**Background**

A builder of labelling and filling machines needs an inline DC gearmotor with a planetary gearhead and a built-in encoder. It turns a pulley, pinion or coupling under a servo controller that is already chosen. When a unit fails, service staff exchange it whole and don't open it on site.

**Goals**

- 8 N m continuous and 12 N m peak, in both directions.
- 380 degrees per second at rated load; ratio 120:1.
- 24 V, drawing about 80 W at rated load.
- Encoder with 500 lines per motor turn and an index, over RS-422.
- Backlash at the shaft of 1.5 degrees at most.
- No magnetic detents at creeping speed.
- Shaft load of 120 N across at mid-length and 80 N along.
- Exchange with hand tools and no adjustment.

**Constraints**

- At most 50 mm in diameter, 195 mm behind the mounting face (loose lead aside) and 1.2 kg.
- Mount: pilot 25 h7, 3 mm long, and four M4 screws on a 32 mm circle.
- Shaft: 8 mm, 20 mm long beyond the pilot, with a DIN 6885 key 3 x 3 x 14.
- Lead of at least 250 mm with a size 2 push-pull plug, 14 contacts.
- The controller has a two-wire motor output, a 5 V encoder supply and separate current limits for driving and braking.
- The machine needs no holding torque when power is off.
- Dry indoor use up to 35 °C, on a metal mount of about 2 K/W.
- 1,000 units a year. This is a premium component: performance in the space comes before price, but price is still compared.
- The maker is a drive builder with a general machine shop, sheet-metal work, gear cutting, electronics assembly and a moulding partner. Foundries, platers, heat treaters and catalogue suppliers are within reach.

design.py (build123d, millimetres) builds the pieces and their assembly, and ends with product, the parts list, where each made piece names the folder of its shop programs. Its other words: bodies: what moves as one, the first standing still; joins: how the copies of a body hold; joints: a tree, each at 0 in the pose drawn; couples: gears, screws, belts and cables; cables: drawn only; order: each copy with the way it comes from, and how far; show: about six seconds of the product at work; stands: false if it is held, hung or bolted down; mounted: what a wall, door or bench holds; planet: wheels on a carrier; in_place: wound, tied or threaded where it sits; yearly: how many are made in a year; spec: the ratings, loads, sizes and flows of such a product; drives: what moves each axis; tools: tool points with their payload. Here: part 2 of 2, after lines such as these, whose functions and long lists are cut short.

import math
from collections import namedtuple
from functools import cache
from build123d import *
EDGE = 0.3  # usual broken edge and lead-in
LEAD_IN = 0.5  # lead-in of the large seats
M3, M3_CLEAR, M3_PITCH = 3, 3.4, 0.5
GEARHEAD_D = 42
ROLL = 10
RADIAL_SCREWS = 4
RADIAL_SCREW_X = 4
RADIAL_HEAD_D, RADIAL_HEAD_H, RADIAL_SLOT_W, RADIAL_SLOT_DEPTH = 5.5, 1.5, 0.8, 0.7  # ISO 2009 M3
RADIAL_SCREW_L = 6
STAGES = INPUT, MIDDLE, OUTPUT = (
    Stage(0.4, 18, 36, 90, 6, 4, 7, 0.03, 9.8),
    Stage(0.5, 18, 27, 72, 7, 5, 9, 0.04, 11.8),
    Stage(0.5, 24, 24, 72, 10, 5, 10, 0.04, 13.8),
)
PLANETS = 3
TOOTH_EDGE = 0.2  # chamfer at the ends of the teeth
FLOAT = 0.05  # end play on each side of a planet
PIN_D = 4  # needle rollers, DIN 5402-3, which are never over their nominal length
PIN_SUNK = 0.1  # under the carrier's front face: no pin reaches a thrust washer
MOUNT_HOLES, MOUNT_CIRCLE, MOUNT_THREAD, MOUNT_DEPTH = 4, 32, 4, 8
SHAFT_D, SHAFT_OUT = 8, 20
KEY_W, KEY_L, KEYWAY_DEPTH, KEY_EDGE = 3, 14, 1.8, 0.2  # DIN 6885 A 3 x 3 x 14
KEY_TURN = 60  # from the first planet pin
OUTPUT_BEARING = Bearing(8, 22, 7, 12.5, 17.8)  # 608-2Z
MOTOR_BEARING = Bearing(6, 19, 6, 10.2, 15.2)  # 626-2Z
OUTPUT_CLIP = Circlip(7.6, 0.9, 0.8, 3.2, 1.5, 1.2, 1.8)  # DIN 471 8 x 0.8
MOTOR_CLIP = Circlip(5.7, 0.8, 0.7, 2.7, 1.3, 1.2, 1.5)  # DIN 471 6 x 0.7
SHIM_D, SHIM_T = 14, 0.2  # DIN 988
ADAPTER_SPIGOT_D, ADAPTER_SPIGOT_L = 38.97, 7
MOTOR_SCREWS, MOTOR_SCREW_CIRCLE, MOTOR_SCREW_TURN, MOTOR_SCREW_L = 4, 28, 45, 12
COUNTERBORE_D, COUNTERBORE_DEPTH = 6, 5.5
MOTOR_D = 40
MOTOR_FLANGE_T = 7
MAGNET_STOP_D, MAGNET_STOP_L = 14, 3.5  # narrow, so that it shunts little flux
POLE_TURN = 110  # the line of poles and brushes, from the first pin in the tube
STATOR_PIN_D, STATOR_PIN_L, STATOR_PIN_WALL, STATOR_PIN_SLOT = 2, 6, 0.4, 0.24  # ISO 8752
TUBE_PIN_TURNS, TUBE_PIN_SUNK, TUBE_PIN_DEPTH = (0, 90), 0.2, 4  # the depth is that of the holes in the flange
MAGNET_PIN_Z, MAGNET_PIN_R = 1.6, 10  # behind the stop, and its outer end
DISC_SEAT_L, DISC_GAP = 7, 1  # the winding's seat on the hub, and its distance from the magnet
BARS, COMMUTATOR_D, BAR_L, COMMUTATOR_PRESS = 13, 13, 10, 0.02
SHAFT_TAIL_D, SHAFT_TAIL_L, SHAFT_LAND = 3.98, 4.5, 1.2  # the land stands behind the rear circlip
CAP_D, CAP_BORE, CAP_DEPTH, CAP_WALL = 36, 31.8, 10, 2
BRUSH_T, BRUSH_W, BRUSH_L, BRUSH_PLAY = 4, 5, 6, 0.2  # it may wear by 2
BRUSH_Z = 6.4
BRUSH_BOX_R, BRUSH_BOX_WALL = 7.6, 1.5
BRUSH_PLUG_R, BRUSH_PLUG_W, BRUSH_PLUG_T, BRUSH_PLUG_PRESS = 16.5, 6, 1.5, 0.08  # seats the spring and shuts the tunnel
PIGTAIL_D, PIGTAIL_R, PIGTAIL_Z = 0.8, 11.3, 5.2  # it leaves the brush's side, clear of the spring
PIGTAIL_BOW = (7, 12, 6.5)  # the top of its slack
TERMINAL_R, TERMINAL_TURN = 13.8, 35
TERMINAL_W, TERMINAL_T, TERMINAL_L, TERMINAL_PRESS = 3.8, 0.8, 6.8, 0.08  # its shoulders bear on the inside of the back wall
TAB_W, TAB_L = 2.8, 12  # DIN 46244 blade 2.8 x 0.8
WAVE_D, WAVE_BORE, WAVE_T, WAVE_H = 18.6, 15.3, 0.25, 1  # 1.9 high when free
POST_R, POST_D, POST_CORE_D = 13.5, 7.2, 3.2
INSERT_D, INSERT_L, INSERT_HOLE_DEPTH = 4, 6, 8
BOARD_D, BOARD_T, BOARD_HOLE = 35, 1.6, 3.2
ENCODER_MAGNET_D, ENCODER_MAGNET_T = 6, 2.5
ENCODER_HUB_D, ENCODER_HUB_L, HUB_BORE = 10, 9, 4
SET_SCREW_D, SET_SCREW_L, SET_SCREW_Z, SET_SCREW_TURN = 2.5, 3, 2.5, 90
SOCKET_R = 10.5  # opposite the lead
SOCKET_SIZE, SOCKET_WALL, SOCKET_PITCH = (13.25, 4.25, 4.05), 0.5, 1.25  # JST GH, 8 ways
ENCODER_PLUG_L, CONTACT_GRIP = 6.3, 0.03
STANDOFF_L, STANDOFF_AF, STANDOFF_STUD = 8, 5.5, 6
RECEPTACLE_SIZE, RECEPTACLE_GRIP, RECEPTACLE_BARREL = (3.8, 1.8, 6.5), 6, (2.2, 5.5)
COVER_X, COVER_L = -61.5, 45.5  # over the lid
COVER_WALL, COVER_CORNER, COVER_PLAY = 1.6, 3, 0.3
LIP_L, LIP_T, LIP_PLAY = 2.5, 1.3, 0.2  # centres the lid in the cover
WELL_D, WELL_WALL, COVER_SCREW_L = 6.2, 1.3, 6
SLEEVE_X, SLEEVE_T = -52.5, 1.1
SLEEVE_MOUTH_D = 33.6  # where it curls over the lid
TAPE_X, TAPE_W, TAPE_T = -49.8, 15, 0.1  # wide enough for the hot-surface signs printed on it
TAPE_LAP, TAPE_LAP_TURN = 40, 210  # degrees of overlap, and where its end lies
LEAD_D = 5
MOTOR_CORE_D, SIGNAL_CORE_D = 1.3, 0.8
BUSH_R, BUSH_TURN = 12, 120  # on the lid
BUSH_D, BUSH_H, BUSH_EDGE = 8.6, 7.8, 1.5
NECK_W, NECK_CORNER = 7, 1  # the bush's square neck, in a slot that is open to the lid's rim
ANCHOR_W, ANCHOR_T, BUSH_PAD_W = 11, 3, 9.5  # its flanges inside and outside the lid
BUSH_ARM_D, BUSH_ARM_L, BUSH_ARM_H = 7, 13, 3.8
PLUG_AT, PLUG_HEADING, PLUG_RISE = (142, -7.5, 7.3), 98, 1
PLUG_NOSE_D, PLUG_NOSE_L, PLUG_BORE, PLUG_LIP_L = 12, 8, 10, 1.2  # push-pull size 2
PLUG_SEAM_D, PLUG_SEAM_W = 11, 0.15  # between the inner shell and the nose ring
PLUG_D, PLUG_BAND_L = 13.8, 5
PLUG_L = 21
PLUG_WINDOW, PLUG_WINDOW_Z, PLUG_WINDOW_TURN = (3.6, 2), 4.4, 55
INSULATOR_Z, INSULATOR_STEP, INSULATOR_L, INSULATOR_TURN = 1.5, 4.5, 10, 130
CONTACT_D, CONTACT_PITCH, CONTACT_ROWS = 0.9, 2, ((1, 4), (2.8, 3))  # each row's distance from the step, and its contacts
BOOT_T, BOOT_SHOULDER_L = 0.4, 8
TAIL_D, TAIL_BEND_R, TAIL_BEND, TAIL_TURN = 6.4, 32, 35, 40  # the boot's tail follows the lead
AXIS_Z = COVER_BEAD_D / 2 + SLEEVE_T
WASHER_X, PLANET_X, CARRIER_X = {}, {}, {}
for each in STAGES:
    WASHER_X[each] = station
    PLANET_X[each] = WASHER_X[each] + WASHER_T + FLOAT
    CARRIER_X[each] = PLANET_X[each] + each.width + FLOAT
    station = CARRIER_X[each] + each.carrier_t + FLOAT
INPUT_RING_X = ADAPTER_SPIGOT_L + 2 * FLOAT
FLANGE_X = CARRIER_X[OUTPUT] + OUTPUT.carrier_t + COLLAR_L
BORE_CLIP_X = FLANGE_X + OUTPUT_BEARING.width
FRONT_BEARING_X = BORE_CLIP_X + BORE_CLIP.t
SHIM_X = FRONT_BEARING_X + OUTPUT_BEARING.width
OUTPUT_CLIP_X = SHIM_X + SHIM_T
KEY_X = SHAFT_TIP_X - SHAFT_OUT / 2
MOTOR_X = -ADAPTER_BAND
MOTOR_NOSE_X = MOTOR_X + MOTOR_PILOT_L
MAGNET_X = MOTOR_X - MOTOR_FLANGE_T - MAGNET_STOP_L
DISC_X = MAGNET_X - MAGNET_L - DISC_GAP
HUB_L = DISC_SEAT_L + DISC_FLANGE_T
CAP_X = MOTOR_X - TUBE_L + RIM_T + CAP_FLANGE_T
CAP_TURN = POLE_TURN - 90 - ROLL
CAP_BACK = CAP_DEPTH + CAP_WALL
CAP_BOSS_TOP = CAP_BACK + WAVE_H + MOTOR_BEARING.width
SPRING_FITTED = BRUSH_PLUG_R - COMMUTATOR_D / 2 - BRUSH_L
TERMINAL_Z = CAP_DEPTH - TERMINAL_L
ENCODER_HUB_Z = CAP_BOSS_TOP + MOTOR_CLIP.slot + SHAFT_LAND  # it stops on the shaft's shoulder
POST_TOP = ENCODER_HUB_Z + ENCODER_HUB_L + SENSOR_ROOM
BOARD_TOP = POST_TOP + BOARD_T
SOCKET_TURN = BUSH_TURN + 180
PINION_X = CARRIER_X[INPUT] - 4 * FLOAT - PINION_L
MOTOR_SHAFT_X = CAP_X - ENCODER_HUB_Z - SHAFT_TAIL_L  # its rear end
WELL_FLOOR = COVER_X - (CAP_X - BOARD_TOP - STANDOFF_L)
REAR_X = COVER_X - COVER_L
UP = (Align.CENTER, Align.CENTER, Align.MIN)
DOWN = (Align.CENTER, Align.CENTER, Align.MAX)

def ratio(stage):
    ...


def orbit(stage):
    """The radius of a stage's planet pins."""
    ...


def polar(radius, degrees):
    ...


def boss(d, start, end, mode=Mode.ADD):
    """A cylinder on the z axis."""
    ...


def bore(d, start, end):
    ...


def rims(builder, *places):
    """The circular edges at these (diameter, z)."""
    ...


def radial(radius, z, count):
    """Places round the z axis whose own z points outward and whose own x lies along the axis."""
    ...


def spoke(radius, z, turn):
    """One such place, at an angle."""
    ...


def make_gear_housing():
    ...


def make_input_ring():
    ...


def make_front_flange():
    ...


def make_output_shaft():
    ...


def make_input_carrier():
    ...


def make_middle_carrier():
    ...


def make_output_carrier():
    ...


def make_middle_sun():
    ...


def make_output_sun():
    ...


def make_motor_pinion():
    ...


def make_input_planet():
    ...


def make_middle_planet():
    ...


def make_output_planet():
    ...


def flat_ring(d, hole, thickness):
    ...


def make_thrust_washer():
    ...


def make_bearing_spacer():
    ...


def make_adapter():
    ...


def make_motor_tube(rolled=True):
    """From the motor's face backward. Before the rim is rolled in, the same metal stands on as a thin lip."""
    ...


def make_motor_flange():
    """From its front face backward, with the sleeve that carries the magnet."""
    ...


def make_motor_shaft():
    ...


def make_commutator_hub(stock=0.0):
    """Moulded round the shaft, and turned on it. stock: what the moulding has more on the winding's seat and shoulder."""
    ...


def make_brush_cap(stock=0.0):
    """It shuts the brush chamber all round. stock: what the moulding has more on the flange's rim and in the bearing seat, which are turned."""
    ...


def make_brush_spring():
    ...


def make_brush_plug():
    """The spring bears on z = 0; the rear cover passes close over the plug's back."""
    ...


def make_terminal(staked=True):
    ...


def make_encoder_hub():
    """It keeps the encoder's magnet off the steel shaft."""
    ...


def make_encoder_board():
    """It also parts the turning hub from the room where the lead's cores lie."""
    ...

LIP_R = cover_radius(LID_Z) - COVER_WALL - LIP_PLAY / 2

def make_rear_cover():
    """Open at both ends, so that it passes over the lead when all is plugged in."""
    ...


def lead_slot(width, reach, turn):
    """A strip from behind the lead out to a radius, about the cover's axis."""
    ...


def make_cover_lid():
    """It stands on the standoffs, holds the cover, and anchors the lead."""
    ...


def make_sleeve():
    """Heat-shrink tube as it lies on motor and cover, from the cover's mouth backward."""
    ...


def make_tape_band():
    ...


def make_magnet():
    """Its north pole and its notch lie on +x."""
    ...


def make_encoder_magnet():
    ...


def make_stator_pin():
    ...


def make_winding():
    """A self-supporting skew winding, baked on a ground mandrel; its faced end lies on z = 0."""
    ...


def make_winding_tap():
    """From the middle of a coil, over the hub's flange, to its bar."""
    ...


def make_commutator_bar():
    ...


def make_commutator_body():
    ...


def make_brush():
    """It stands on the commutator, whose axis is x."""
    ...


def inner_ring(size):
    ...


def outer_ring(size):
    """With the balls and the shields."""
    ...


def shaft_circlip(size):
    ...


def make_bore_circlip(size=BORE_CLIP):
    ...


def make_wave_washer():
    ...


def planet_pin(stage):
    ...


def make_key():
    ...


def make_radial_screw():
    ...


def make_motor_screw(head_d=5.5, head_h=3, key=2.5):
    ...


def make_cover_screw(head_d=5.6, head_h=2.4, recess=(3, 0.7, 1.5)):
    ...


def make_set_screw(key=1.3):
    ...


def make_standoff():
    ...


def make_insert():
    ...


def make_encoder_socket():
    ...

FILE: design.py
def make_encoder_plug():
    length, width, height = SOCKET_SIZE
    with BuildPart() as plug:
        Box(length - 2 * SOCKET_WALL, width - 2 * SOCKET_WALL + CONTACT_GRIP, ENCODER_PLUG_L, align=UP)
        with Locations((0, 0, ENCODER_PLUG_L)):
            Box(length, width, 2 * SOCKET_WALL, align=DOWN)  # finger grip
    return plug.part


def make_receptacle():
    height = RECEPTACLE_SIZE[2]
    with BuildPart() as receptacle:
        Box(*RECEPTACLE_SIZE, align=UP)
        Box(TAB_W, TERMINAL_T - CONTACT_GRIP, RECEPTACLE_GRIP, align=UP, mode=Mode.SUBTRACT)
        boss(RECEPTACLE_BARREL[0], height, height + RECEPTACLE_BARREL[1])
    return receptacle.part


def make_lead_bush():
    """An angled strain relief, moulded on the lead, which leaves along x. Its neck can't turn in the lid's slot, and its inner flange takes the pull."""
    neck, turn, rim = -COVER_WALL - ANCHOR_T, CAP_TURN + BUSH_TURN, SLEEVE_MOUTH_D / 2 - LIP_PLAY
    layers = [(ANCHOR_W, LIP_R, neck, ANCHOR_T), (NECK_W, rim, -COVER_WALL, COVER_WALL), (BUSH_PAD_W, rim, 0, SLEEVE_T)]
    flanges = [(Pos(*polar(-BUSH_R, turn), z) * lead_slot(width, reach, turn), height) for width, reach, z, height in layers]
    with BuildPart() as bush:
        boss(BUSH_D, 0, BUSH_H)
        fillet(rims(bush, (BUSH_D, BUSH_H)), BUSH_EDGE)
        for outline, height in flanges:
            extrude(outline, height)
        with Locations(Location((0, 0, BUSH_ARM_H), (0, 90, 0))):
            Cone(BUSH_ARM_D / 2 - TOOTH_EDGE, BUSH_ARM_D / 2 - LEAD_IN, BUSH_ARM_L, align=UP)
        with BuildLine():
            FilletPolyline((0, 0, neck), (0, 0, BUSH_ARM_H), (BUSH_ARM_L, 0, BUSH_ARM_H), radius=BUSH_ARM_H)
        with BuildSketch(Plane.XY.offset(neck)):
            Circle(LEAD_D / 2)
        sweep(mode=Mode.SUBTRACT)
    return bush.part


def make_plug_shell():
    """From its mouth backward."""
    with BuildPart() as shell:
        boss(PLUG_NOSE_D, 0, PLUG_NOSE_L)
        boss(PLUG_D, PLUG_NOSE_L, PLUG_L)
        bore(PLUG_BORE, 0, PLUG_L - PLUG_LIP_L)
        bore(LEAD_D, 0, PLUG_L)
        fillet(rims(shell, (PLUG_D, PLUG_NOSE_L)), LEAD_IN)
        fillet(rims(shell, (PLUG_NOSE_D, 0), (PLUG_BORE, 0), (PLUG_NOSE_D, PLUG_NOSE_L)), EDGE)
        with BuildSketch(Plane.XZ):  # gaps between inner shell, nose ring and release sleeve
            with Locations((PLUG_NOSE_D / 2, PLUG_LIP_L)):
                Rectangle(2 * EDGE, EDGE)
            with Locations((PLUG_SEAM_D / 2, 0)):
                Rectangle(PLUG_SEAM_W, 2 * LEAD_IN)
        revolve(axis=Axis.Z, mode=Mode.SUBTRACT)
        with BuildSketch(*[Plane(Rotation(0, 0, PLUG_WINDOW_TURN) * place) for place in radial(PLUG_NOSE_D / 2, PLUG_WINDOW_Z, 3)]):
            RectangleRounded(*PLUG_WINDOW, LEAD_IN)  # latch windows
        extrude(amount=-LEAD_IN, mode=Mode.SUBTRACT)
        with Locations(Rotation(0, 0, PLUG_WINDOW_TURN)), Locations(*radial(PLUG_NOSE_D / 2 - LEAD_IN, PLUG_WINDOW_Z, 3)):
            Box(PLUG_WINDOW[0] / 2, PLUG_WINDOW[1] - LEAD_IN, LEAD_IN + TOOTH_EDGE, align=UP)  # latches
    return shell.part


def contact_places(side):
    """Seven contacts on each half of the stepped insulator: sockets on the high half, pins on the low one."""
    return [(side * x, (k - (count - 1) / 2) * CONTACT_PITCH) for x, count in CONTACT_ROWS for k in range(count)]


def make_plug_insulator():
    with BuildPart() as insulator:
        boss(PLUG_BORE, INSULATOR_STEP, INSULATOR_L)
        Cylinder(PLUG_BORE / 2 - LEAD_IN, INSULATOR_STEP, align=UP)
        Box(PLUG_BORE, PLUG_BORE, INSULATOR_STEP, align=(Align.MAX, Align.CENTER, Align.MIN), mode=Mode.SUBTRACT)
        with Locations(*contact_places(1)):
            Cylinder(CONTACT_D * 0.6, INSULATOR_STEP, align=UP, mode=Mode.SUBTRACT)
    return insulator.part


def make_plug_pin():
    with BuildPart() as pin:
        boss(CONTACT_D, INSULATOR_STEP / 3, INSULATOR_STEP)
        fillet(rims(pin, (CONTACT_D, INSULATOR_STEP / 3)), EDGE)
    return pin.part


def make_plug_boot():
    """Heat-shrink tube over the plug's tail and the end of the lead."""
    start, neck = PLUG_NOSE_L + PLUG_BAND_L, PLUG_L + BOOT_SHOULDER_L
    wide = PLUG_D / 2 + BOOT_T
    with BuildPart() as boot:
        with BuildSketch(Plane.XZ):
            with BuildLine():
                Polyline((wide, PLUG_L), (wide, start), (PLUG_D / 2, start), (PLUG_D / 2, PLUG_L), (LEAD_D / 2, neck - 2 * BOOT_T), (LEAD_D / 2, neck), (TAIL_D / 2, neck))
                Spline((wide, PLUG_L), (TAIL_D / 2, neck), tangents=[(0, 1), (-0.3, 1)])
            make_face()
        revolve(axis=Axis.Z)
        with BuildSketch(Plane.XY.offset(neck)):
            Circle(TAIL_D / 2)
            Circle(LEAD_D / 2, mode=Mode.SUBTRACT)
        revolve(axis=Axis((TAIL_BEND_R, 0, neck), (0, 1, 0)), revolution_arc=TAIL_BEND)
    return boot.part


# ---- Places
def forward(x, turn=0):
    """At a station on the axis, with the piece's z toward the output."""
    return Plane((x, 0, AXIS_Z), x_dir=(0, 1, 0), z_dir=(1, 0, 0)).location * Rotation(0, 0, turn)


def backward(x, turn=0):
    """At a station on the axis, with the piece's z toward the rear."""
    return Plane((x, 0, AXIS_Z), x_dir=(0, 1, 0), z_dir=(-1, 0, 0)).location * Rotation(0, 0, turn)


def round_about(place, radius, count, start=0):
    return [place * Rotation(0, 0, start + k * 360 / count) * Pos(radius, 0, 0) for k in range(count)]


def planet_places(stage, x):
    return round_about(forward(x, ROLL), orbit(stage), PLANETS)


def pin_places(stage):
    return planet_places(stage, CARRIER_X[stage] + stage.carrier_t - PIN_SUNK - stage.pin_l)


def sun_turn(stage):
    """Each planet turns a tooth to the ring; an even one then turns a tooth to the sun as well."""
    return ROLL + (0 if stage.planet % 2 else 180 / stage.sun)


def on_cap(z):
    return backward(CAP_X - z, CAP_TURN)


def on_cover(z):
    return backward(COVER_X - z, CAP_TURN)


def brush_places(radius):
    """On the line of each brush, with z outward and x along the axis."""
    return [on_cap(0) * spoke(radius, BRUSH_Z, turn) for turn in (90, 270)]


def terminal_places(z):
    """On each terminal, with z toward the rear and x outward across the blade."""
    return round_about(on_cap(z), TERMINAL_R, 2, TERMINAL_TURN)


STATOR_PLACE = backward(MOTOR_X, -ROLL)
STATOR_PIN_PLACES = [STATOR_PLACE * spoke(MAGNET_PIN_R, MOTOR_FLANGE_T + MAGNET_STOP_L + MAGNET_PIN_Z, POLE_TURN),
                     *[STATOR_PLACE * spoke(MOTOR_D / 2 - TUBE_PIN_SUNK, MOTOR_FLANGE_T / 2, turn) for turn in TUBE_PIN_TURNS]]
RECEPTACLE_Z = CAP_DEPTH + TAB_L - RECEPTACLE_GRIP
ENCODER_HUB_PLACE = on_cap(ENCODER_HUB_Z) * Rotation(0, 0, SET_SCREW_TURN)
SOCKET_PLACE = on_cap(BOARD_TOP) * Rotation(0, 0, SOCKET_TURN - 90) * Pos(0, SOCKET_R, 0)
BUSH_PLACE = backward(REAR_X) * Pos(*polar(BUSH_R, CAP_TURN + BUSH_TURN), 0)
PLUG_PLACE = Pos(*PLUG_AT) * Rotation(0, 0, PLUG_HEADING) * Rotation(0, -PLUG_RISE, 0) * Plane.YZ.location
BOOT_PLACE = PLUG_PLACE * Rotation(0, 0, TAIL_TURN)
TAIL_PLACES = [BOOT_PLACE * Pos(TAIL_BEND_R, 0, PLUG_L + BOOT_SHOULDER_L) * Rotation(0, turn, 0) * Pos(-TAIL_BEND_R, 0, 0) for turn in (TAIL_BEND, 0)]
INSULATOR_PLACE = PLUG_PLACE * Rotation(0, 0, INSULATOR_TURN) * Pos(0, 0, INSULATOR_Z)

if __name__ == "__main__":
    planets = {INPUT: make_input_planet(), MIDDLE: make_middle_planet(), OUTPUT: make_output_planet()}
    pins = {stage: planet_pin(stage) for stage in STAGES}
    output_inner, output_outer = inner_ring(OUTPUT_BEARING), outer_ring(OUTPUT_BEARING)
    motor_inner, motor_outer, motor_clip = inner_ring(MOTOR_BEARING), outer_ring(MOTOR_BEARING), shaft_circlip(MOTOR_CLIP)
    washer, bar, brush, spring, terminal = make_thrust_washer(), make_commutator_bar(), make_brush(), make_brush_spring(), make_terminal()
    radial_screw, motor_screw, cover_screw = make_radial_screw(), make_motor_screw(), make_cover_screw()
    insert, standoff, receptacle, plug_pin = make_insert(), make_standoff(), make_receptacle(), make_plug_pin()
    stator_pin, tap, brush_plug = make_stator_pin(), make_winding_tap(), make_brush_plug()
    output_bearings = [forward(FLANGE_X), forward(FRONT_BEARING_X)]
    motor_bearings = [backward(MOTOR_NOSE_X), on_cap(CAP_BACK + WAVE_H)]
    assembly = Compound(children=[
        forward(0, ROLL) * make_gear_housing(),  # Gear housing-1
        forward(INPUT_RING_X, ROLL) * make_input_ring(),  # Input ring-1
        forward(FLANGE_X, ROLL) * make_front_flange(),  # Front flange-1
        *[place * output_outer for place in output_bearings],  # Output bearing outer
        *[place * output_inner for place in output_bearings],  # Output bearing inner
        forward(BORE_CLIP_X) * make_bore_circlip(),  # Bore circlip-1
        forward(BORE_CLIP_X) * make_bearing_spacer(),  # Bearing spacer-1
        forward(SHIM_X) * flat_ring(SHIM_D, SHAFT_D + FLOAT, SHIM_T),  # Shim-1
        forward(OUTPUT_CLIP_X) * shaft_circlip(OUTPUT_CLIP),  # Output circlip-1
        forward(CARRIER_X[OUTPUT], ROLL + KEY_TURN) * make_output_shaft(),  # Output shaft-1
        forward(KEY_X, ROLL + KEY_TURN) * radial(SHAFT_D / 2 - KEYWAY_DEPTH, 0, 1)[0] * make_key(),  # Key-1
        forward(CARRIER_X[OUTPUT], ROLL) * make_output_carrier(),  # Output carrier-1
        forward(CARRIER_X[MIDDLE], ROLL) * make_middle_carrier(),  # Middle carrier-1
        forward(CARRIER_X[INPUT], ROLL) * make_input_carrier(),  # Input carrier-1
        forward(CARRIER_X[MIDDLE], sun_turn(OUTPUT)) * make_output_sun(),  # Output sun-1
        forward(CARRIER_X[INPUT], sun_turn(MIDDLE)) * make_middle_sun(),  # Middle sun-1
        forward(PINION_X, sun_turn(INPUT)) * make_motor_pinion(),  # Motor pinion-1
        *[place * pins[OUTPUT] for place in pin_places(OUTPUT)],  # Output pin
        *[place * pins[MIDDLE] for place in pin_places(MIDDLE)],  # Middle pin
        *[place * pins[INPUT] for place in pin_places(INPUT)],  # Input pin
        *[place * planets[OUTPUT] for place in planet_places(OUTPUT, PLANET_X[OUTPUT])],  # Output planet
        *[place * planets[MIDDLE] for place in planet_places(MIDDLE, PLANET_X[MIDDLE])],  # Middle planet
        *[place * planets[INPUT] for place in planet_places(INPUT, PLANET_X[INPUT])],  # Input planet
        *[forward(WASHER_X[stage]) * washer for stage in STAGES],  # Thrust washer
        forward(0, ROLL) * make_adapter(),  # Adapter-1
        *[forward(0, ROLL) * place * radial_screw for place in radial(GEARHEAD_D / 2, RADIAL_SCREW_X, RADIAL_SCREWS)],  # Radial screw
        *[place * motor_screw for place in round_about(forward(ADAPTER_SPIGOT_L - COUNTERBORE_DEPTH, ROLL), MOTOR_SCREW_CIRCLE / 2, MOTOR_SCREWS, MOTOR_SCREW_TURN)],  # Motor screw
        STATOR_PLACE * make_motor_tube(),  # Motor tube-1
        STATOR_PLACE * make_motor_flange(),  # Motor flange-1
        backward(MAGNET_X, POLE_TURN - ROLL) * make_magnet(),  # Magnet-1
        *[place * stator_pin for place in STATOR_PIN_PLACES],  # Stator pin
        forward(MOTOR_SHAFT_X) * make_motor_shaft(),  # Motor shaft-1
        backward(DISC_X) * make_commutator_hub(),  # Commutator hub-1
        backward(DISC_X - HUB_L) * make_commutator_body(),  # Commutator body-1
        *[place * bar for place in round_about(backward(DISC_X - HUB_L), 0, BARS)],  # Commutator bar
        backward(DISC_X - DISC_SEAT_L) * make_winding(),  # Winding-1
        *[place * tap for place in round_about(backward(DISC_X - DISC_SEAT_L), 0, BARS)],  # Winding tap
        *[place * motor_outer for place in motor_bearings],  # Motor bearing outer
        *[place * motor_inner for place in motor_bearings],  # Motor bearing inner
        *[place * motor_clip for place in (forward(MOTOR_NOSE_X), on_cap(CAP_BOSS_TOP))],  # Motor circlip
        on_cap(CAP_BACK) * make_wave_washer(),  # Wave washer-1
        on_cap(0) * make_brush_cap(),  # Brush cap-1
        *[place * brush for place in brush_places(0)],  # Brush
        *[place * spring for place in brush_places(BRUSH_PLUG_R - SPRING_FITTED)],  # Brush spring
        *[place * brush_plug for place in brush_places(BRUSH_PLUG_R)],  # Brush plug
        *[place * Pos(0, TERMINAL_T / 2, 0) * Rotation(90, 0, 0) * terminal for place in terminal_places(TERMINAL_Z)],  # Terminal
        *[place * receptacle for place in terminal_places(RECEPTACLE_Z)],  # Receptacle
        *[place * insert for place in round_about(on_cap(POST_TOP), POST_R, 2)],  # Insert
        on_cap(POST_TOP) * make_encoder_board(),  # Encoder board-1
        SOCKET_PLACE * make_encoder_socket(),  # Encoder socket-1
        SOCKET_PLACE * Pos(0, 0, 2 * SOCKET_WALL) * make_encoder_plug(),  # Encoder plug-1
        *[place * standoff for place in round_about(on_cap(BOARD_TOP), POST_R, 2)],  # Standoff
        ENCODER_HUB_PLACE * make_encoder_hub(),  # Encoder hub-1
        ENCODER_HUB_PLACE * Pos(0, 0, ENCODER_HUB_L - ENCODER_MAGNET_T) * make_encoder_magnet(),  # Encoder magnet-1
        ENCODER_HUB_PLACE * spoke(SHAFT_TAIL_D / 2 + SET_SCREW_L, SET_SCREW_Z, 0) * make_set_screw(),  # Set screw-1
        on_cover(0) * make_rear_cover(),  # Rear cover-1
        on_cover(0) * make_cover_lid(),  # Cover lid-1
        *[place * cover_screw for place in round_about(on_cover(WELL_FLOOR + COVER_WALL), POST_R, 2)],  # Cover screw
        BUSH_PLACE * make_lead_bush(),  # Lead bush-1
        backward(COVER_X) * make_sleeve(),  # Sleeve-1
        forward(TAPE_X, TAPE_LAP_TURN) * make_tape_band(),  # Tape band-1
        PLUG_PLACE * make_plug_shell(),  # Plug shell-1
        INSULATOR_PLACE * make_plug_insulator(),  # Plug insulator-1
        *[INSULATOR_PLACE * Pos(x, y, 0) * plug_pin for x, y in contact_places(-1)],  # Plug pin
        BOOT_PLACE * make_plug_boot(),  # Plug boot-1
    ])


# ---- The product
def copies(name, count):
    return [f"{name}-{k + 1}" for k in range(count)]


def point(place, x=0, y=0, z=0):
    return [round(v, 3) for v in (place * Pos(x, y, z)).position]


def way(place, x=0, y=0, z=0):
    return [round(v, 3) for v in ((place * Pos(x, y, z)).position - place.position).normalized()]


def made(name, material, finish, **more):
    return {name: {"folder": name.lower().replace(" ", "_"), "material": material, "finish": finish, **more}}


def bought(name, sold_as, material, finish, **more):
    return {name: {"bought": sold_as, "material": material, "finish": finish, **more}}


def thread(d, pitch, start, end, male=False):
    return {"male": male, "d": d, "pitch": pitch, "from": start, "to": end}


def hinge(name, on, place):
    return {"name": name, "type": "hinge", "on": on, "moves": name, "at": point(place), "axis": FRONT}


def put(names, side, travel):
    return {"put": [names] if isinstance(names, str) else names, "from": side, "travel": travel}


def core(d, colour, across, outward, end, *between):
    """A core from the lead's end, round the bend in the bush and through its slack behind the board, to its plug."""
    return {"d": d, "finish": f"{colour} plastic", "through": [
        ["frame", point(BUSH_PLACE, BUSH_ARM_L / 2, across, BUSH_ARM_H + outward), way(BUSH_PLACE, x=-1)],
        ["frame", point(BUSH_PLACE, BUSH_ARM_H + EDGE, across, BUSH_ARM_H + outward), way(BUSH_PLACE, x=-1)],
        ["frame", point(BUSH_PLACE, -outward, across, -EDGE), FRONT],
        ["frame", point(BUSH_PLACE, -outward, across, -COVER_WALL - ANCHOR_T), FRONT],
        *[["frame", point(LOOP_PLACE, *place), way(LOOP_PLACE, *heading)] for place, heading in between],
        ["frame", end, FRONT]]}


def motor_core(colour, k):
    side, (x, y) = (-1, 1)[k], polar(TERMINAL_R, TERMINAL_TURN + 180 * k - BUSH_TURN)
    loop = [((u, side * v, z), (du, side * dv, dz)) for (u, v, z), (du, dv, dz) in MOTOR_LOOP]
    end = point(terminal_places(RECEPTACLE_Z)[k], z=RECEPTACLE_SIZE[2] + RECEPTACLE_BARREL[1])
    return core(MOTOR_CORE_D, colour, -side * MOTOR_CORE_D / 2, MOTOR_CORE_D, end, *loop, ((x, y, -BOARD_T), (0, 0, -1)))


def signal_core(colour, k):
    row, along = k % 2, (k - 3.5) * SOCKET_PITCH
    loop = [((x, along * spread, z), heading) for x, spread, z, heading in SIGNAL_LOOP]
    end = point(SOCKET_PLACE, x=along, z=2 * SOCKET_WALL + ENCODER_PLUG_L)
    return core(SIGNAL_CORE_D, colour, (1.5 - k // 2) * SIGNAL_CORE_D, -row * SIGNAL_CORE_D, end, *loop)


def pigtail(turn):
    """12 mm of braid in a free bow, across the brush's travel."""
    cap = on_cap(0) * Rotation(0, 0, turn)
    fork = cap * Rotation(0, 0, TERMINAL_TURN) * Pos(TERMINAL_R, 0, PIGTAIL_Z)
    return {"d": PIGTAIL_D, "finish": "copper", "through": [
        ["frame", point(cap, BRUSH_T / 2, PIGTAIL_R, PIGTAIL_Z), way(cap, x=1)],
        ["frame", point(cap, *PIGTAIL_BOW), way(cap, 1, -0.1)],
        ["frame", point(fork), way(fork, y=-1)]]}


FRONT, REAR = [1, 0, 0], [-1, 0, 0]
GEAR_STEEL, TEMPERED_STEEL, TURNING_STEEL = "case-hardening steel 16MnCr5", "alloy steel 42CrMo4", "free-cutting steel 11SMnPb30"
SHAFT_STEEL, ALUMINIUM, CAP_PLASTIC, HUB_PLASTIC = "stainless steel 420", "aluminium 6061-T6", "PBT-GF30 V0", "PPS-GF40"
TARNISHED = "#7a6853 steel"
PLUG = "push-pull plug size 2, stepped insert, 14 contacts 0.9 mm, 7 A"
COMMUTATOR = "moulded commutator 13 x 6 x 10, 13 bars, undercut and diamond-turned on its bore: run-out 0.008, bar to bar 0.002"
WINDING = "self-supporting coreless motor winding 29 x 24 x 46, 13 taps, 24 V 150 W, 8000 rpm, class H"
STAGE_NAMES = {INPUT: "Input", MIDDLE: "Middle", OUTPUT: "Output"}
CARRIER_BODY = {INPUT: "input carrier", MIDDLE: "middle carrier", OUTPUT: "output"}
SUN_BODY = {INPUT: "rotor", MIDDLE: "input carrier", OUTPUT: "middle carrier"}
SUN_COPY = {INPUT: "Motor pinion-1", MIDDLE: "Middle sun-1", OUTPUT: "Output sun-1"}
RING_COPY = {INPUT: "Input ring-1", MIDDLE: "Gear housing-1", OUTPUT: "Gear housing-1"}
PLANET_BODIES = [(stage, k, f"{STAGE_NAMES[stage].lower()} planet {k + 1}", f"{STAGE_NAMES[stage]} planet-{k + 1}") for stage in STAGES for k in range(PLANETS)]
SIGNAL_COLOURS = ["grey", "white", "blue", "orange", "yellow", "green", "black", "red"]  # index, B and A pairs, ground, 5 V
LOOP_PLACE = on_cap(BOARD_TOP) * Rotation(0, 0, BUSH_TURN)  # on the board, with x toward the lead
MOTOR_LOOP = [  # place, heading; the slack lets the lid stand 12 mm off, and it needs 6
    ((7.5, 2.5, 3.2), (-1, 0.3, 0)),
    ((0, 4, 3.2), (-1, 0.3, 0)),
    ((-3, 9, 3.2), (0.2, 1, 0)),
]
SIGNAL_LOOP = [  # x, spread, z, heading
    (8, 0.4, 4.4, (-1, 0, 0)),
    (0, 0.7, 6, (-1, 0, 0.6)),
    (-7.8, 1, 10, (-1, 0, 0)),
]

LEAD_PATH = [
    ((REAR_X - BUSH_ARM_H, 22, 14), (0, 1, 0.05)),
    ((-82, 50, 16), (1, 0, 0.03)),
    ((77, 53, 20), (1, 0.05, 0)),
    ((107, 55, 17.5), (1, -0.05, -0.1)),
]

product = {
    "name": "Inline DC gearmotor 120:1 with encoder",
    "yearly": 1000,
    "pieces": {
        **made("Gear housing", TEMPERED_STEEL, TARNISHED),
        **made("Input ring", TEMPERED_STEEL, "steel"),
        **made("Front flange", TURNING_STEEL, TARNISHED),
        **made("Output shaft", SHAFT_STEEL, "bright steel"),
        **made("Output carrier", TEMPERED_STEEL, "steel"),
        **made("Middle carrier", TEMPERED_STEEL, "steel"),
        **made("Input carrier", TEMPERED_STEEL, "steel"),
        **made("Output sun", GEAR_STEEL, "steel"),
        **made("Middle sun", GEAR_STEEL, "steel"),
        **made("Motor pinion", GEAR_STEEL, "steel"),
        **made("Output planet", GEAR_STEEL, "steel"),
        **made("Middle planet", GEAR_STEEL, "steel"),
        **made("Input planet", GEAR_STEEL, "steel"),
        **made("Thrust washer", "spring steel", "steel"),
        **made("Bearing spacer", TURNING_STEEL, "steel"),
        **made("Adapter", ALUMINIUM, "aluminium"),
        **made("Motor tube", "mild steel S235", "#3d3945 blackened steel", set=True),
        **made("Motor flange", TURNING_STEEL, "steel"),
        **made("Motor shaft", SHAFT_STEEL, "bright steel"),
        **made("Commutator hub", HUB_PLASTIC, "brown plastic"),
        **made("Brush cap", CAP_PLASTIC, "black plastic"),
        **made("Brush spring", "spring steel", "steel"),
        **made("Brush plug", CAP_PLASTIC, "black plastic"),
        **made("Terminal", "brass C260", "tin", set=True),
        **made("Encoder hub", ALUMINIUM, "aluminium"),
        **made("Encoder board", "FR4", "green"),
        **made("Rear cover", CAP_PLASTIC, "black plastic"),
        **made("Cover lid", CAP_PLASTIC, "black plastic"),
        "Output bearing outer": {"bought": "BEARING 608"},
        "Output bearing inner": {"bought": "BEARING 608"},
        "Motor bearing outer": {"bought": "BEARING 626"},
        "Motor bearing inner": {"bought": "BEARING 626"},
        "Motor screw": {"bought": f"ISO4762 M3x{MOTOR_SCREW_L}"},
        "Cover screw": {"bought": f"ISO7045 M3x{COVER_SCREW_L}"},
        "Set screw": {"bought": f"ISO4026 M{SET_SCREW_D}x{SET_SCREW_L}"},
        "Insert": {"bought": f"INSERT M3x{INSERT_L}"},
        **bought("Radial screw", f"slotted countersunk screw ISO 2009 M3 x {RADIAL_SCREW_L}", "steel", "steel",
                 threads=[thread(M3, M3_PITCH, [0, 0, -RADIAL_HEAD_H], [0, 0, -RADIAL_SCREW_L], male=True)]),
        **bought("Standoff", "male-female hexagon standoff M3 x 8 + 6, 5.5 across flats, brass", "brass", "brass", grams=1.8,
                 threads=[thread(M3, M3_PITCH, [0, 0, 0], [0, 0, -STANDOFF_STUD], male=True), thread(M3, M3_PITCH, [0, 0, STANDOFF_L], [0, 0, STANDOFF_L - COVER_SCREW_L])]),
        **{f"{name} pin": {"bought": f"needle roller {PIN_D} x {stage.pin_l} G2, diameter sort 0/-0.002, flat ends, DIN 5402-3", "material": "hardened steel 100Cr6, 60 HRC", "finish": "ground steel"} for stage, name in STAGE_NAMES.items()},
        **bought("Key", f"parallel key DIN6885 A {KEY_W} x {KEY_W} x {KEY_L}, steel C45", "steel C45", "steel"),
        **bought("Bore circlip", "bore circlip DIN 472 22 x 1, groove 23 x 1.1", "spring steel", "blackened spring steel", flexible=True),
        **bought("Output circlip", "shaft circlip DIN 471 8 x 0.8, groove 7.6 x 0.9", "spring steel", "blackened spring steel", flexible=True),
        **bought("Motor circlip", "shaft circlip DIN 471 6 x 0.7, groove 5.7 x 0.8", "spring steel", "blackened spring steel", flexible=True),
        **bought("Shim", "shim ring 8 x 14 x 0.2, steel, DIN 988", "steel strip, cold rolled", "steel"),
        **bought("Wave washer", "wave spring washer for bearing 626, 18.6 x 15.3 x 0.25, 25 N", "spring steel", "bright steel", flexible=True),
        **bought("Stator pin", f"slotted spring pin ISO 8752 {STATOR_PIN_D} x {STATOR_PIN_L}, heavy duty, 2.82 kN", "spring steel", "oiled spring steel", flexible=True),
        **bought("Magnet", "neodymium tube magnet 23 x 12 x 36, N35UH 180 C, magnetised across, notched at the north pole, nickel-plated", "neodymium", "nickel", grams=81),
        **bought("Winding", WINDING, "copper", "copper", grams=61),
        **bought("Winding tap", WINDING, "copper", "tin"),
        **bought("Commutator body", COMMUTATOR, "bakelite", "brown plastic"),
        **bought("Commutator bar", COMMUTATOR, "copper", "copper"),
        **bought("Brush", "copper-graphite motor brush 4 x 5 x 6 with side pigtail, 5 A", "copper graphite", "#4a3428 paint", grams=0.5),
        **bought("Receptacle", "crimp blade receptacle 2.8 x 0.8, 6 A", "brass", "tin", grams=0.3),
        **bought("Encoder magnet", "neodymium disc magnet 6 x 2.5, N35SH 150 C, magnetised across", "neodymium", "nickel", grams=0.5),
        **bought("Encoder socket", "JST GH board socket BM08B, 8 ways, keyed, 105 C", "PA9T", "white plastic", grams=0.3),
        **bought("Encoder plug", "JST GH cable plug GHR-08V, 8 ways, keyed and latched, 105 C", "PBT", "white plastic", grams=0.2),
        **bought("Lead bush", "angled strain relief, moulded on a 5 mm lead, flanged square neck for a 7 mm slot, 95 Shore A", "TPU", "#1b1b1e plastic"),
        **bought("Sleeve", "heat-shrink tube 50/25 x 65, polyolefin, adhesive lined", "polyolefin rubber", "#17171b plastic", grams=9),
        **bought("Tape band", f"adhesive film tape, {TAPE_W} wide, yellow, printed all along with hot-surface signs ISO 7010 W017, 130 C", "PET film", "yellow plastic", flexible=True),
        **bought("Plug shell", PLUG, "brass", "#a9abad steel"),
        **bought("Plug insulator", PLUG, "PEEK", "#a58e72 plastic", grams=1),
        **bought("Plug pin", PLUG, "brass", "gold"),
        **bought("Plug boot", "heat-shrink tube 16/4 x 36, polyolefin, adhesive lined", "polyolefin rubber", "#1b1b1e plastic", grams=1),
    },
    "bodies": {
        "frame": ["Gear housing-1"],
        "output": ["Output shaft-1", "Key-1", "Output carrier-1", *copies("Output pin", PLANETS), *copies("Output bearing inner", 2), "Bearing spacer-1", "Shim-1", "Output circlip-1"],
        "middle carrier": ["Middle carrier-1", "Output sun-1", *copies("Middle pin", PLANETS)],
        "input carrier": ["Input carrier-1", "Middle sun-1", *copies("Input pin", PLANETS)],
        "rotor": ["Motor shaft-1", "Motor pinion-1", "Commutator hub-1", "Commutator body-1", *copies("Commutator bar", BARS), "Winding-1", *copies("Winding tap", BARS),
                  *copies("Motor bearing inner", 2), *copies("Motor circlip", 2), "Encoder hub-1", "Encoder magnet-1", "Set screw-1"],
        **{body: [copy] for stage, k, body, copy in PLANET_BODIES},
    },
    # Every screw and standoff goes in with thread locker, the cover screws at 0.15 N m; the gears are packed with grease
    "joins": [
        ["Front flange-1", "Gear housing-1", "press"],
        ["Input ring-1", "Gear housing-1", "press"],
        *[[ring, "Front flange-1", "glue"] for ring in copies("Output bearing outer", 2)],  # retaining compound; the bore circlip takes the thrust
        *[[ring, "Output shaft-1", "press"] for ring in copies("Output bearing inner", 2)],  # a j5 journal, drawn at its nominal size
        ["Output shaft-1", "Output carrier-1", "press"],
        ["Key-1", "Output shaft-1", "press"],
        ["Output sun-1", "Middle carrier-1", "press"],
        ["Middle sun-1", "Input carrier-1", "press"],
        *[[pin, f"{name} carrier-1", "press"] for name in STAGE_NAMES.values() for pin in copies(f"{name} pin", PLANETS)],
        ["Motor pinion-1", "Motor shaft-1", "press"],
        ["Motor flange-1", "Motor tube-1", "glue"],  # retaining compound, with two pins behind it
        *[[pin, "Motor flange-1", "press"] for pin in copies("Stator pin", 3)],
        *[[pin, "Motor tube-1", "press"] for pin in copies("Stator pin", 3)[1:]],
        ["Magnet-1", "Motor flange-1", "glue"],
        ["Motor bearing outer-1", "Motor flange-1", "glue"],  # the wave washer draws it against its shoulder
        *[[ring, "Motor shaft-1", "press"] for ring in copies("Motor bearing inner", 2)],  # j5 journals, drawn at their nominal size
        ["Commutator hub-1", "Motor shaft-1", "overmould"],
        ["Commutator body-1", "Motor shaft-1", "press"],
        ["Winding-1", "Commutator hub-1", "glue"],
        *[[tap, bar, "solder"] for tap, bar in zip(copies("Winding tap", BARS), copies("Commutator bar", BARS))],
        ["Motor tube-1", "Brush cap-1", "stake"],
        *[[part, "Brush cap-1", "stake"] for part in copies("Terminal", 2)],
        *[[part, "Brush cap-1", "press"] for part in copies("Brush plug", 2)],
        *[[part, "Brush cap-1", "press"] for part in copies("Insert", 2)],  # knurled and melted in
        *[[f"Receptacle-{k}", f"Terminal-{k}", "press"] for k in (1, 2)],  # it grips the blade by its own rolled springs
        ["Encoder magnet-1", "Encoder hub-1", "glue"],
        ["Encoder socket-1", "Encoder board-1", "solder"],
        ["Encoder plug-1", "Encoder socket-1", "press"],  # held by its contacts and a latch
        ["Sleeve-1", "Motor tube-1", "glue"],
        ["Sleeve-1", "Rear cover-1", "glue"],
        ["Tape band-1", "Motor tube-1", "glue"],
        ["Plug boot-1", "Plug shell-1", "glue"],
    ],
    "joints": [
        hinge("output", "frame", forward(BORE_CLIP_X)),
        hinge("middle carrier", "frame", forward(CARRIER_X[MIDDLE])),
        hinge("input carrier", "frame", forward(CARRIER_X[INPUT])),
        hinge("rotor", "frame", forward(MOTOR_X)),
        *[hinge(body, CARRIER_BODY[stage], planet_places(stage, PLANET_X[stage] + stage.width / 2)[k]) for stage, k, body, copy in PLANET_BODIES],
    ],
    "couples": [
        *[{"follows": SUN_BODY[stage], "drive": CARRIER_BODY[stage], "ratio": ratio(stage), "between": [SUN_COPY[stage], f"{STAGE_NAMES[stage]} planet-1"], "planet": True} for stage in reversed(STAGES)],
        *[{"follows": body, "drive": CARRIER_BODY[stage], "ratio": -stage.ring / stage.planet, "between": [copy, RING_COPY[stage]], "planet": True} for stage, k, body, copy in PLANET_BODIES],
    ],
    # 95 mN m x 120 x 0.7 = 8 N m at 3.3 A. The controller limits the current to 5 A driving and 2.4 A braking: either gives the 12 N m that the gearhead bears.
    # The encoder's chips bear 125 C, its plug 105 C, the magnets 150 and 180 C and the winding 180 C.
    "drives": [{"joint": "output", "by": ["Magnet-1", "Winding-1"], "rated": 8, "peak": 12, "speed": 380, "brake": False}],
    "tools": [{"on": "Output shaft-1", "at": point(forward(KEY_X)), "payload_kg": 12}],
    # Motor rail: 24 V, 3.3 A rated and 5 A peak, from an outside four-quadrant controller, whose stop circuit cuts it.
    #   Plug contacts 1 to 4 in pairs, two 0.5 mm2 cores, receptacles, terminals, pigtails, brushes, commutator, taps, winding.
    # Encoder rail: 5 V, 0.2 A, from the same controller. Contacts 5 and 6, two 0.08 mm2 cores, keyed plug, encoder board.
    # Encoder signals: A, B and index as three RS-422 pairs from the board's line driver, by six such cores, to contacts 7 to 12; 13 and 14 are free.
    # The lead's screen is clamped in the plug's shell. There is no brake, fan or stop button on the unit.
    "cables": [
        {"d": LEAD_D, "finish": "#1b1b1e rubber", "through": [
            ["frame", point(BUSH_PLACE, BUSH_ARM_L / 2, 0, BUSH_ARM_H), way(BUSH_PLACE, x=1)],
            *[["frame", list(place), list(heading)] for place, heading in LEAD_PATH],
            *[["frame", point(place), way(place, z=-1)] for place in TAIL_PLACES],
            ["frame", point(PLUG_PLACE, z=INSULATOR_Z + INSULATOR_L), way(PLUG_PLACE, z=-1)]]},
        *[motor_core(colour, k) for k, colour in enumerate(("red", "black"))],
        *[signal_core(colour, k) for k, colour in enumerate(SIGNAL_COLOURS)],
        *[pigtail(turn) for turn in (0, 180)],
    ],
    "order": [
        {"group": "rotor", "steps": [
            {"put": ["Motor shaft-1"]},
            put("Commutator hub-1", REAR, 45),  # the shaft stands in the mould, and the hub is shot round it
            put(["Commutator body-1", *copies("Commutator bar", BARS)], REAR, 30),
            put("Winding-1", FRONT, 80),  # held against the hub's shoulder while the glue cures: its free end runs true within 0.2
            # The taps stand straight while the winding goes on, and are then bent down to their bars.
            # Last the rotor is balanced to G6.3, with putty in the hub's groove and on the winding's free end
            put(copies("Winding tap", BARS), REAR, 30)]},
        {"group": "stator", "steps": [
            {"put": ["Motor flange-1"]},
            put("Stator pin-1", way(STATOR_PIN_PLACES[0], z=1), 15),
            put("Magnet-1", REAR, 45),
            put("Motor tube-1", REAR, 65),
            *[put(f"Stator pin-{k + 1}", way(STATOR_PIN_PLACES[k], z=1), 10) for k in (1, 2)]]},
        {"put": ["@stator"]},
        put("@rotor", REAR, 90),
        put(["Motor bearing outer-1", "Motor bearing inner-1"], FRONT, 30),
        put("Motor circlip-1", FRONT, 25),
        {"group": "cap", "steps": [
            {"put": ["Brush cap-1"]},
            put(copies("Insert", 2), REAR, 10),
            put(copies("Terminal", 2), FRONT, 25),  # staked behind the cap, with the anvil on the blade's other face
            # Each brush slides into its box from the middle; its pigtail drops into the fork, and is soldered from the cap's open front
            *[{"put": [f"Brush-{k + 1}"], "path": [[v * BRUSH_BOX_R for v in way(place, z=-1)], [2 * CAP_DEPTH, 0, 0]]} for k, place in enumerate(brush_places(0))]]},
        put("@cap", REAR, 35),  # the brushes lie drawn back, with no springs yet; the peg finds its hole, and the rim is rolled
        put("Wave washer-1", REAR, 25),
        put(["Motor bearing outer-2", "Motor bearing inner-2"], REAR, 25),
        put("Motor circlip-2", REAR, 20),
        *[step for k, place in enumerate(brush_places(0)) for step in (
            {"group": f"spring {k + 1}", "steps": [{"put": [f"Brush plug-{k + 1}"]}, put(f"Brush spring-{k + 1}", way(place, z=-1), 5)]},
            put(f"@spring {k + 1}", way(place, z=1), 15))],
        put("Motor pinion-1", FRONT, 12),
        put("Adapter-1", FRONT, 25),
        put(copies("Motor screw", MOTOR_SCREWS), FRONT, 30),
        {"group": "encoder hub", "steps": [{"put": ["Encoder hub-1"]}, put("Encoder magnet-1", REAR, 5)]},
        put("@encoder hub", REAR, 20),
        put("Set screw-1", way(ENCODER_HUB_PLACE, x=1), 20),
        {"group": "board", "steps": [{"put": ["Encoder board-1"]}, put("Encoder socket-1", REAR, 8)]},
        put("@board", REAR, 15),
        put(copies("Standoff", 2), REAR, 20),
        put([*copies("Receptacle", 2), "Encoder plug-1"], REAR, 25),  # the finished lead is plugged onto the bare motor
        put("Rear cover-1", REAR, 50),  # over the lead, its plug and its bush
        {"group": "lid", "steps": [{"put": ["Lead bush-1"]}, put("Cover lid-1", way(LOOP_PLACE, x=-1), 20)]},  # the slot slides onto the bush, 10 mm behind the cover
        put("@lid", REAR, 10),
        put(copies("Cover screw", 2), REAR, 20),
        {"group": "gearhead", "steps": [
            {"put": ["Front flange-1"]},
            put("Gear housing-1", REAR, 35),  # pressed on before the bearings go in
            put("Bore circlip-1", FRONT, 15),
            put(["Output bearing outer-1", "Output bearing inner-1"], REAR, 60),
            {"group": "output shaft", "steps": [{"put": ["Output carrier-1"]}, put(copies("Output pin", PLANETS), REAR, 10), put("Output shaft-1", FRONT, 10)]},
            put("@output shaft", REAR, 90),
            put("Bearing spacer-1", FRONT, 35),
            put(["Output bearing outer-2", "Output bearing inner-2"], FRONT, 35),
            put("Shim-1", FRONT, 25),
            put("Output circlip-1", FRONT, 25),
            put("Key-1", way(forward(0, ROLL + KEY_TURN), x=1), 25),
            put(copies("Output planet", PLANETS), REAR, 45),
            put("Thrust washer-3", REAR, 35),
            {"group": "middle stage", "steps": [{"put": ["Middle carrier-1"]}, put(copies("Middle pin", PLANETS), REAR, 10), put("Output sun-1", FRONT, 10)]},
            put("@middle stage", REAR, 50),
            put(copies("Middle planet", PLANETS), REAR, 30),
            put("Thrust washer-2", REAR, 25),
            {"group": "input stage", "steps": [{"put": ["Input carrier-1"]}, put(copies("Input pin", PLANETS), REAR, 10), put("Middle sun-1", FRONT, 10)]},
            put("@input stage", REAR, 35),
            put("Input ring-1", REAR, 20),
            put(copies("Input planet", PLANETS), REAR, 20),
            put("Thrust washer-1", REAR, 12)]},
        put("@gearhead", FRONT, 20),
        *[put(f"Radial screw-{k + 1}", way(forward(0, ROLL) * place, z=1), 10) for k, place in enumerate(radial(0, 0, RADIAL_SCREWS))],
        {"put": ["Tape band-1"], "in_place": "wound"},
        put("Sleeve-1", REAR, 70),  # it goes on 50 wide and is shrunk in place
        {"put": ["Plug shell-1", "Plug insulator-1", *copies("Plug pin", len(contact_places(-1)))], "from": way(PLUG_PLACE, z=-1), "travel": 30},
        put("Plug boot-1", way(PLUG_PLACE, z=1), 20),  # it waits on the lead, 16 wide, and is shrunk in place
    ],
    "show": [{"move": {"output": 360}, "seconds": 3, "steady": True}, {"move": {"output": 90}, "seconds": 1.5}, {"move": {"output": 0}, "seconds": 1.5}],
    "stands": False,
    "mounted": ["Front flange-1"],
    "spec": {
        "grams": 1050,
        "volts": 24,
        "watts": 80,
        "mates": [["Front flange-1", f"PCD {MOUNT_CIRCLE}"]],
        "loads": [{"joint": "output", "newton_metres": 8}, {"on": "Output shaft-1", "newtons": 120, "way": [0, 0, -1], "at": point(forward(KEY_X))}],
    },
}
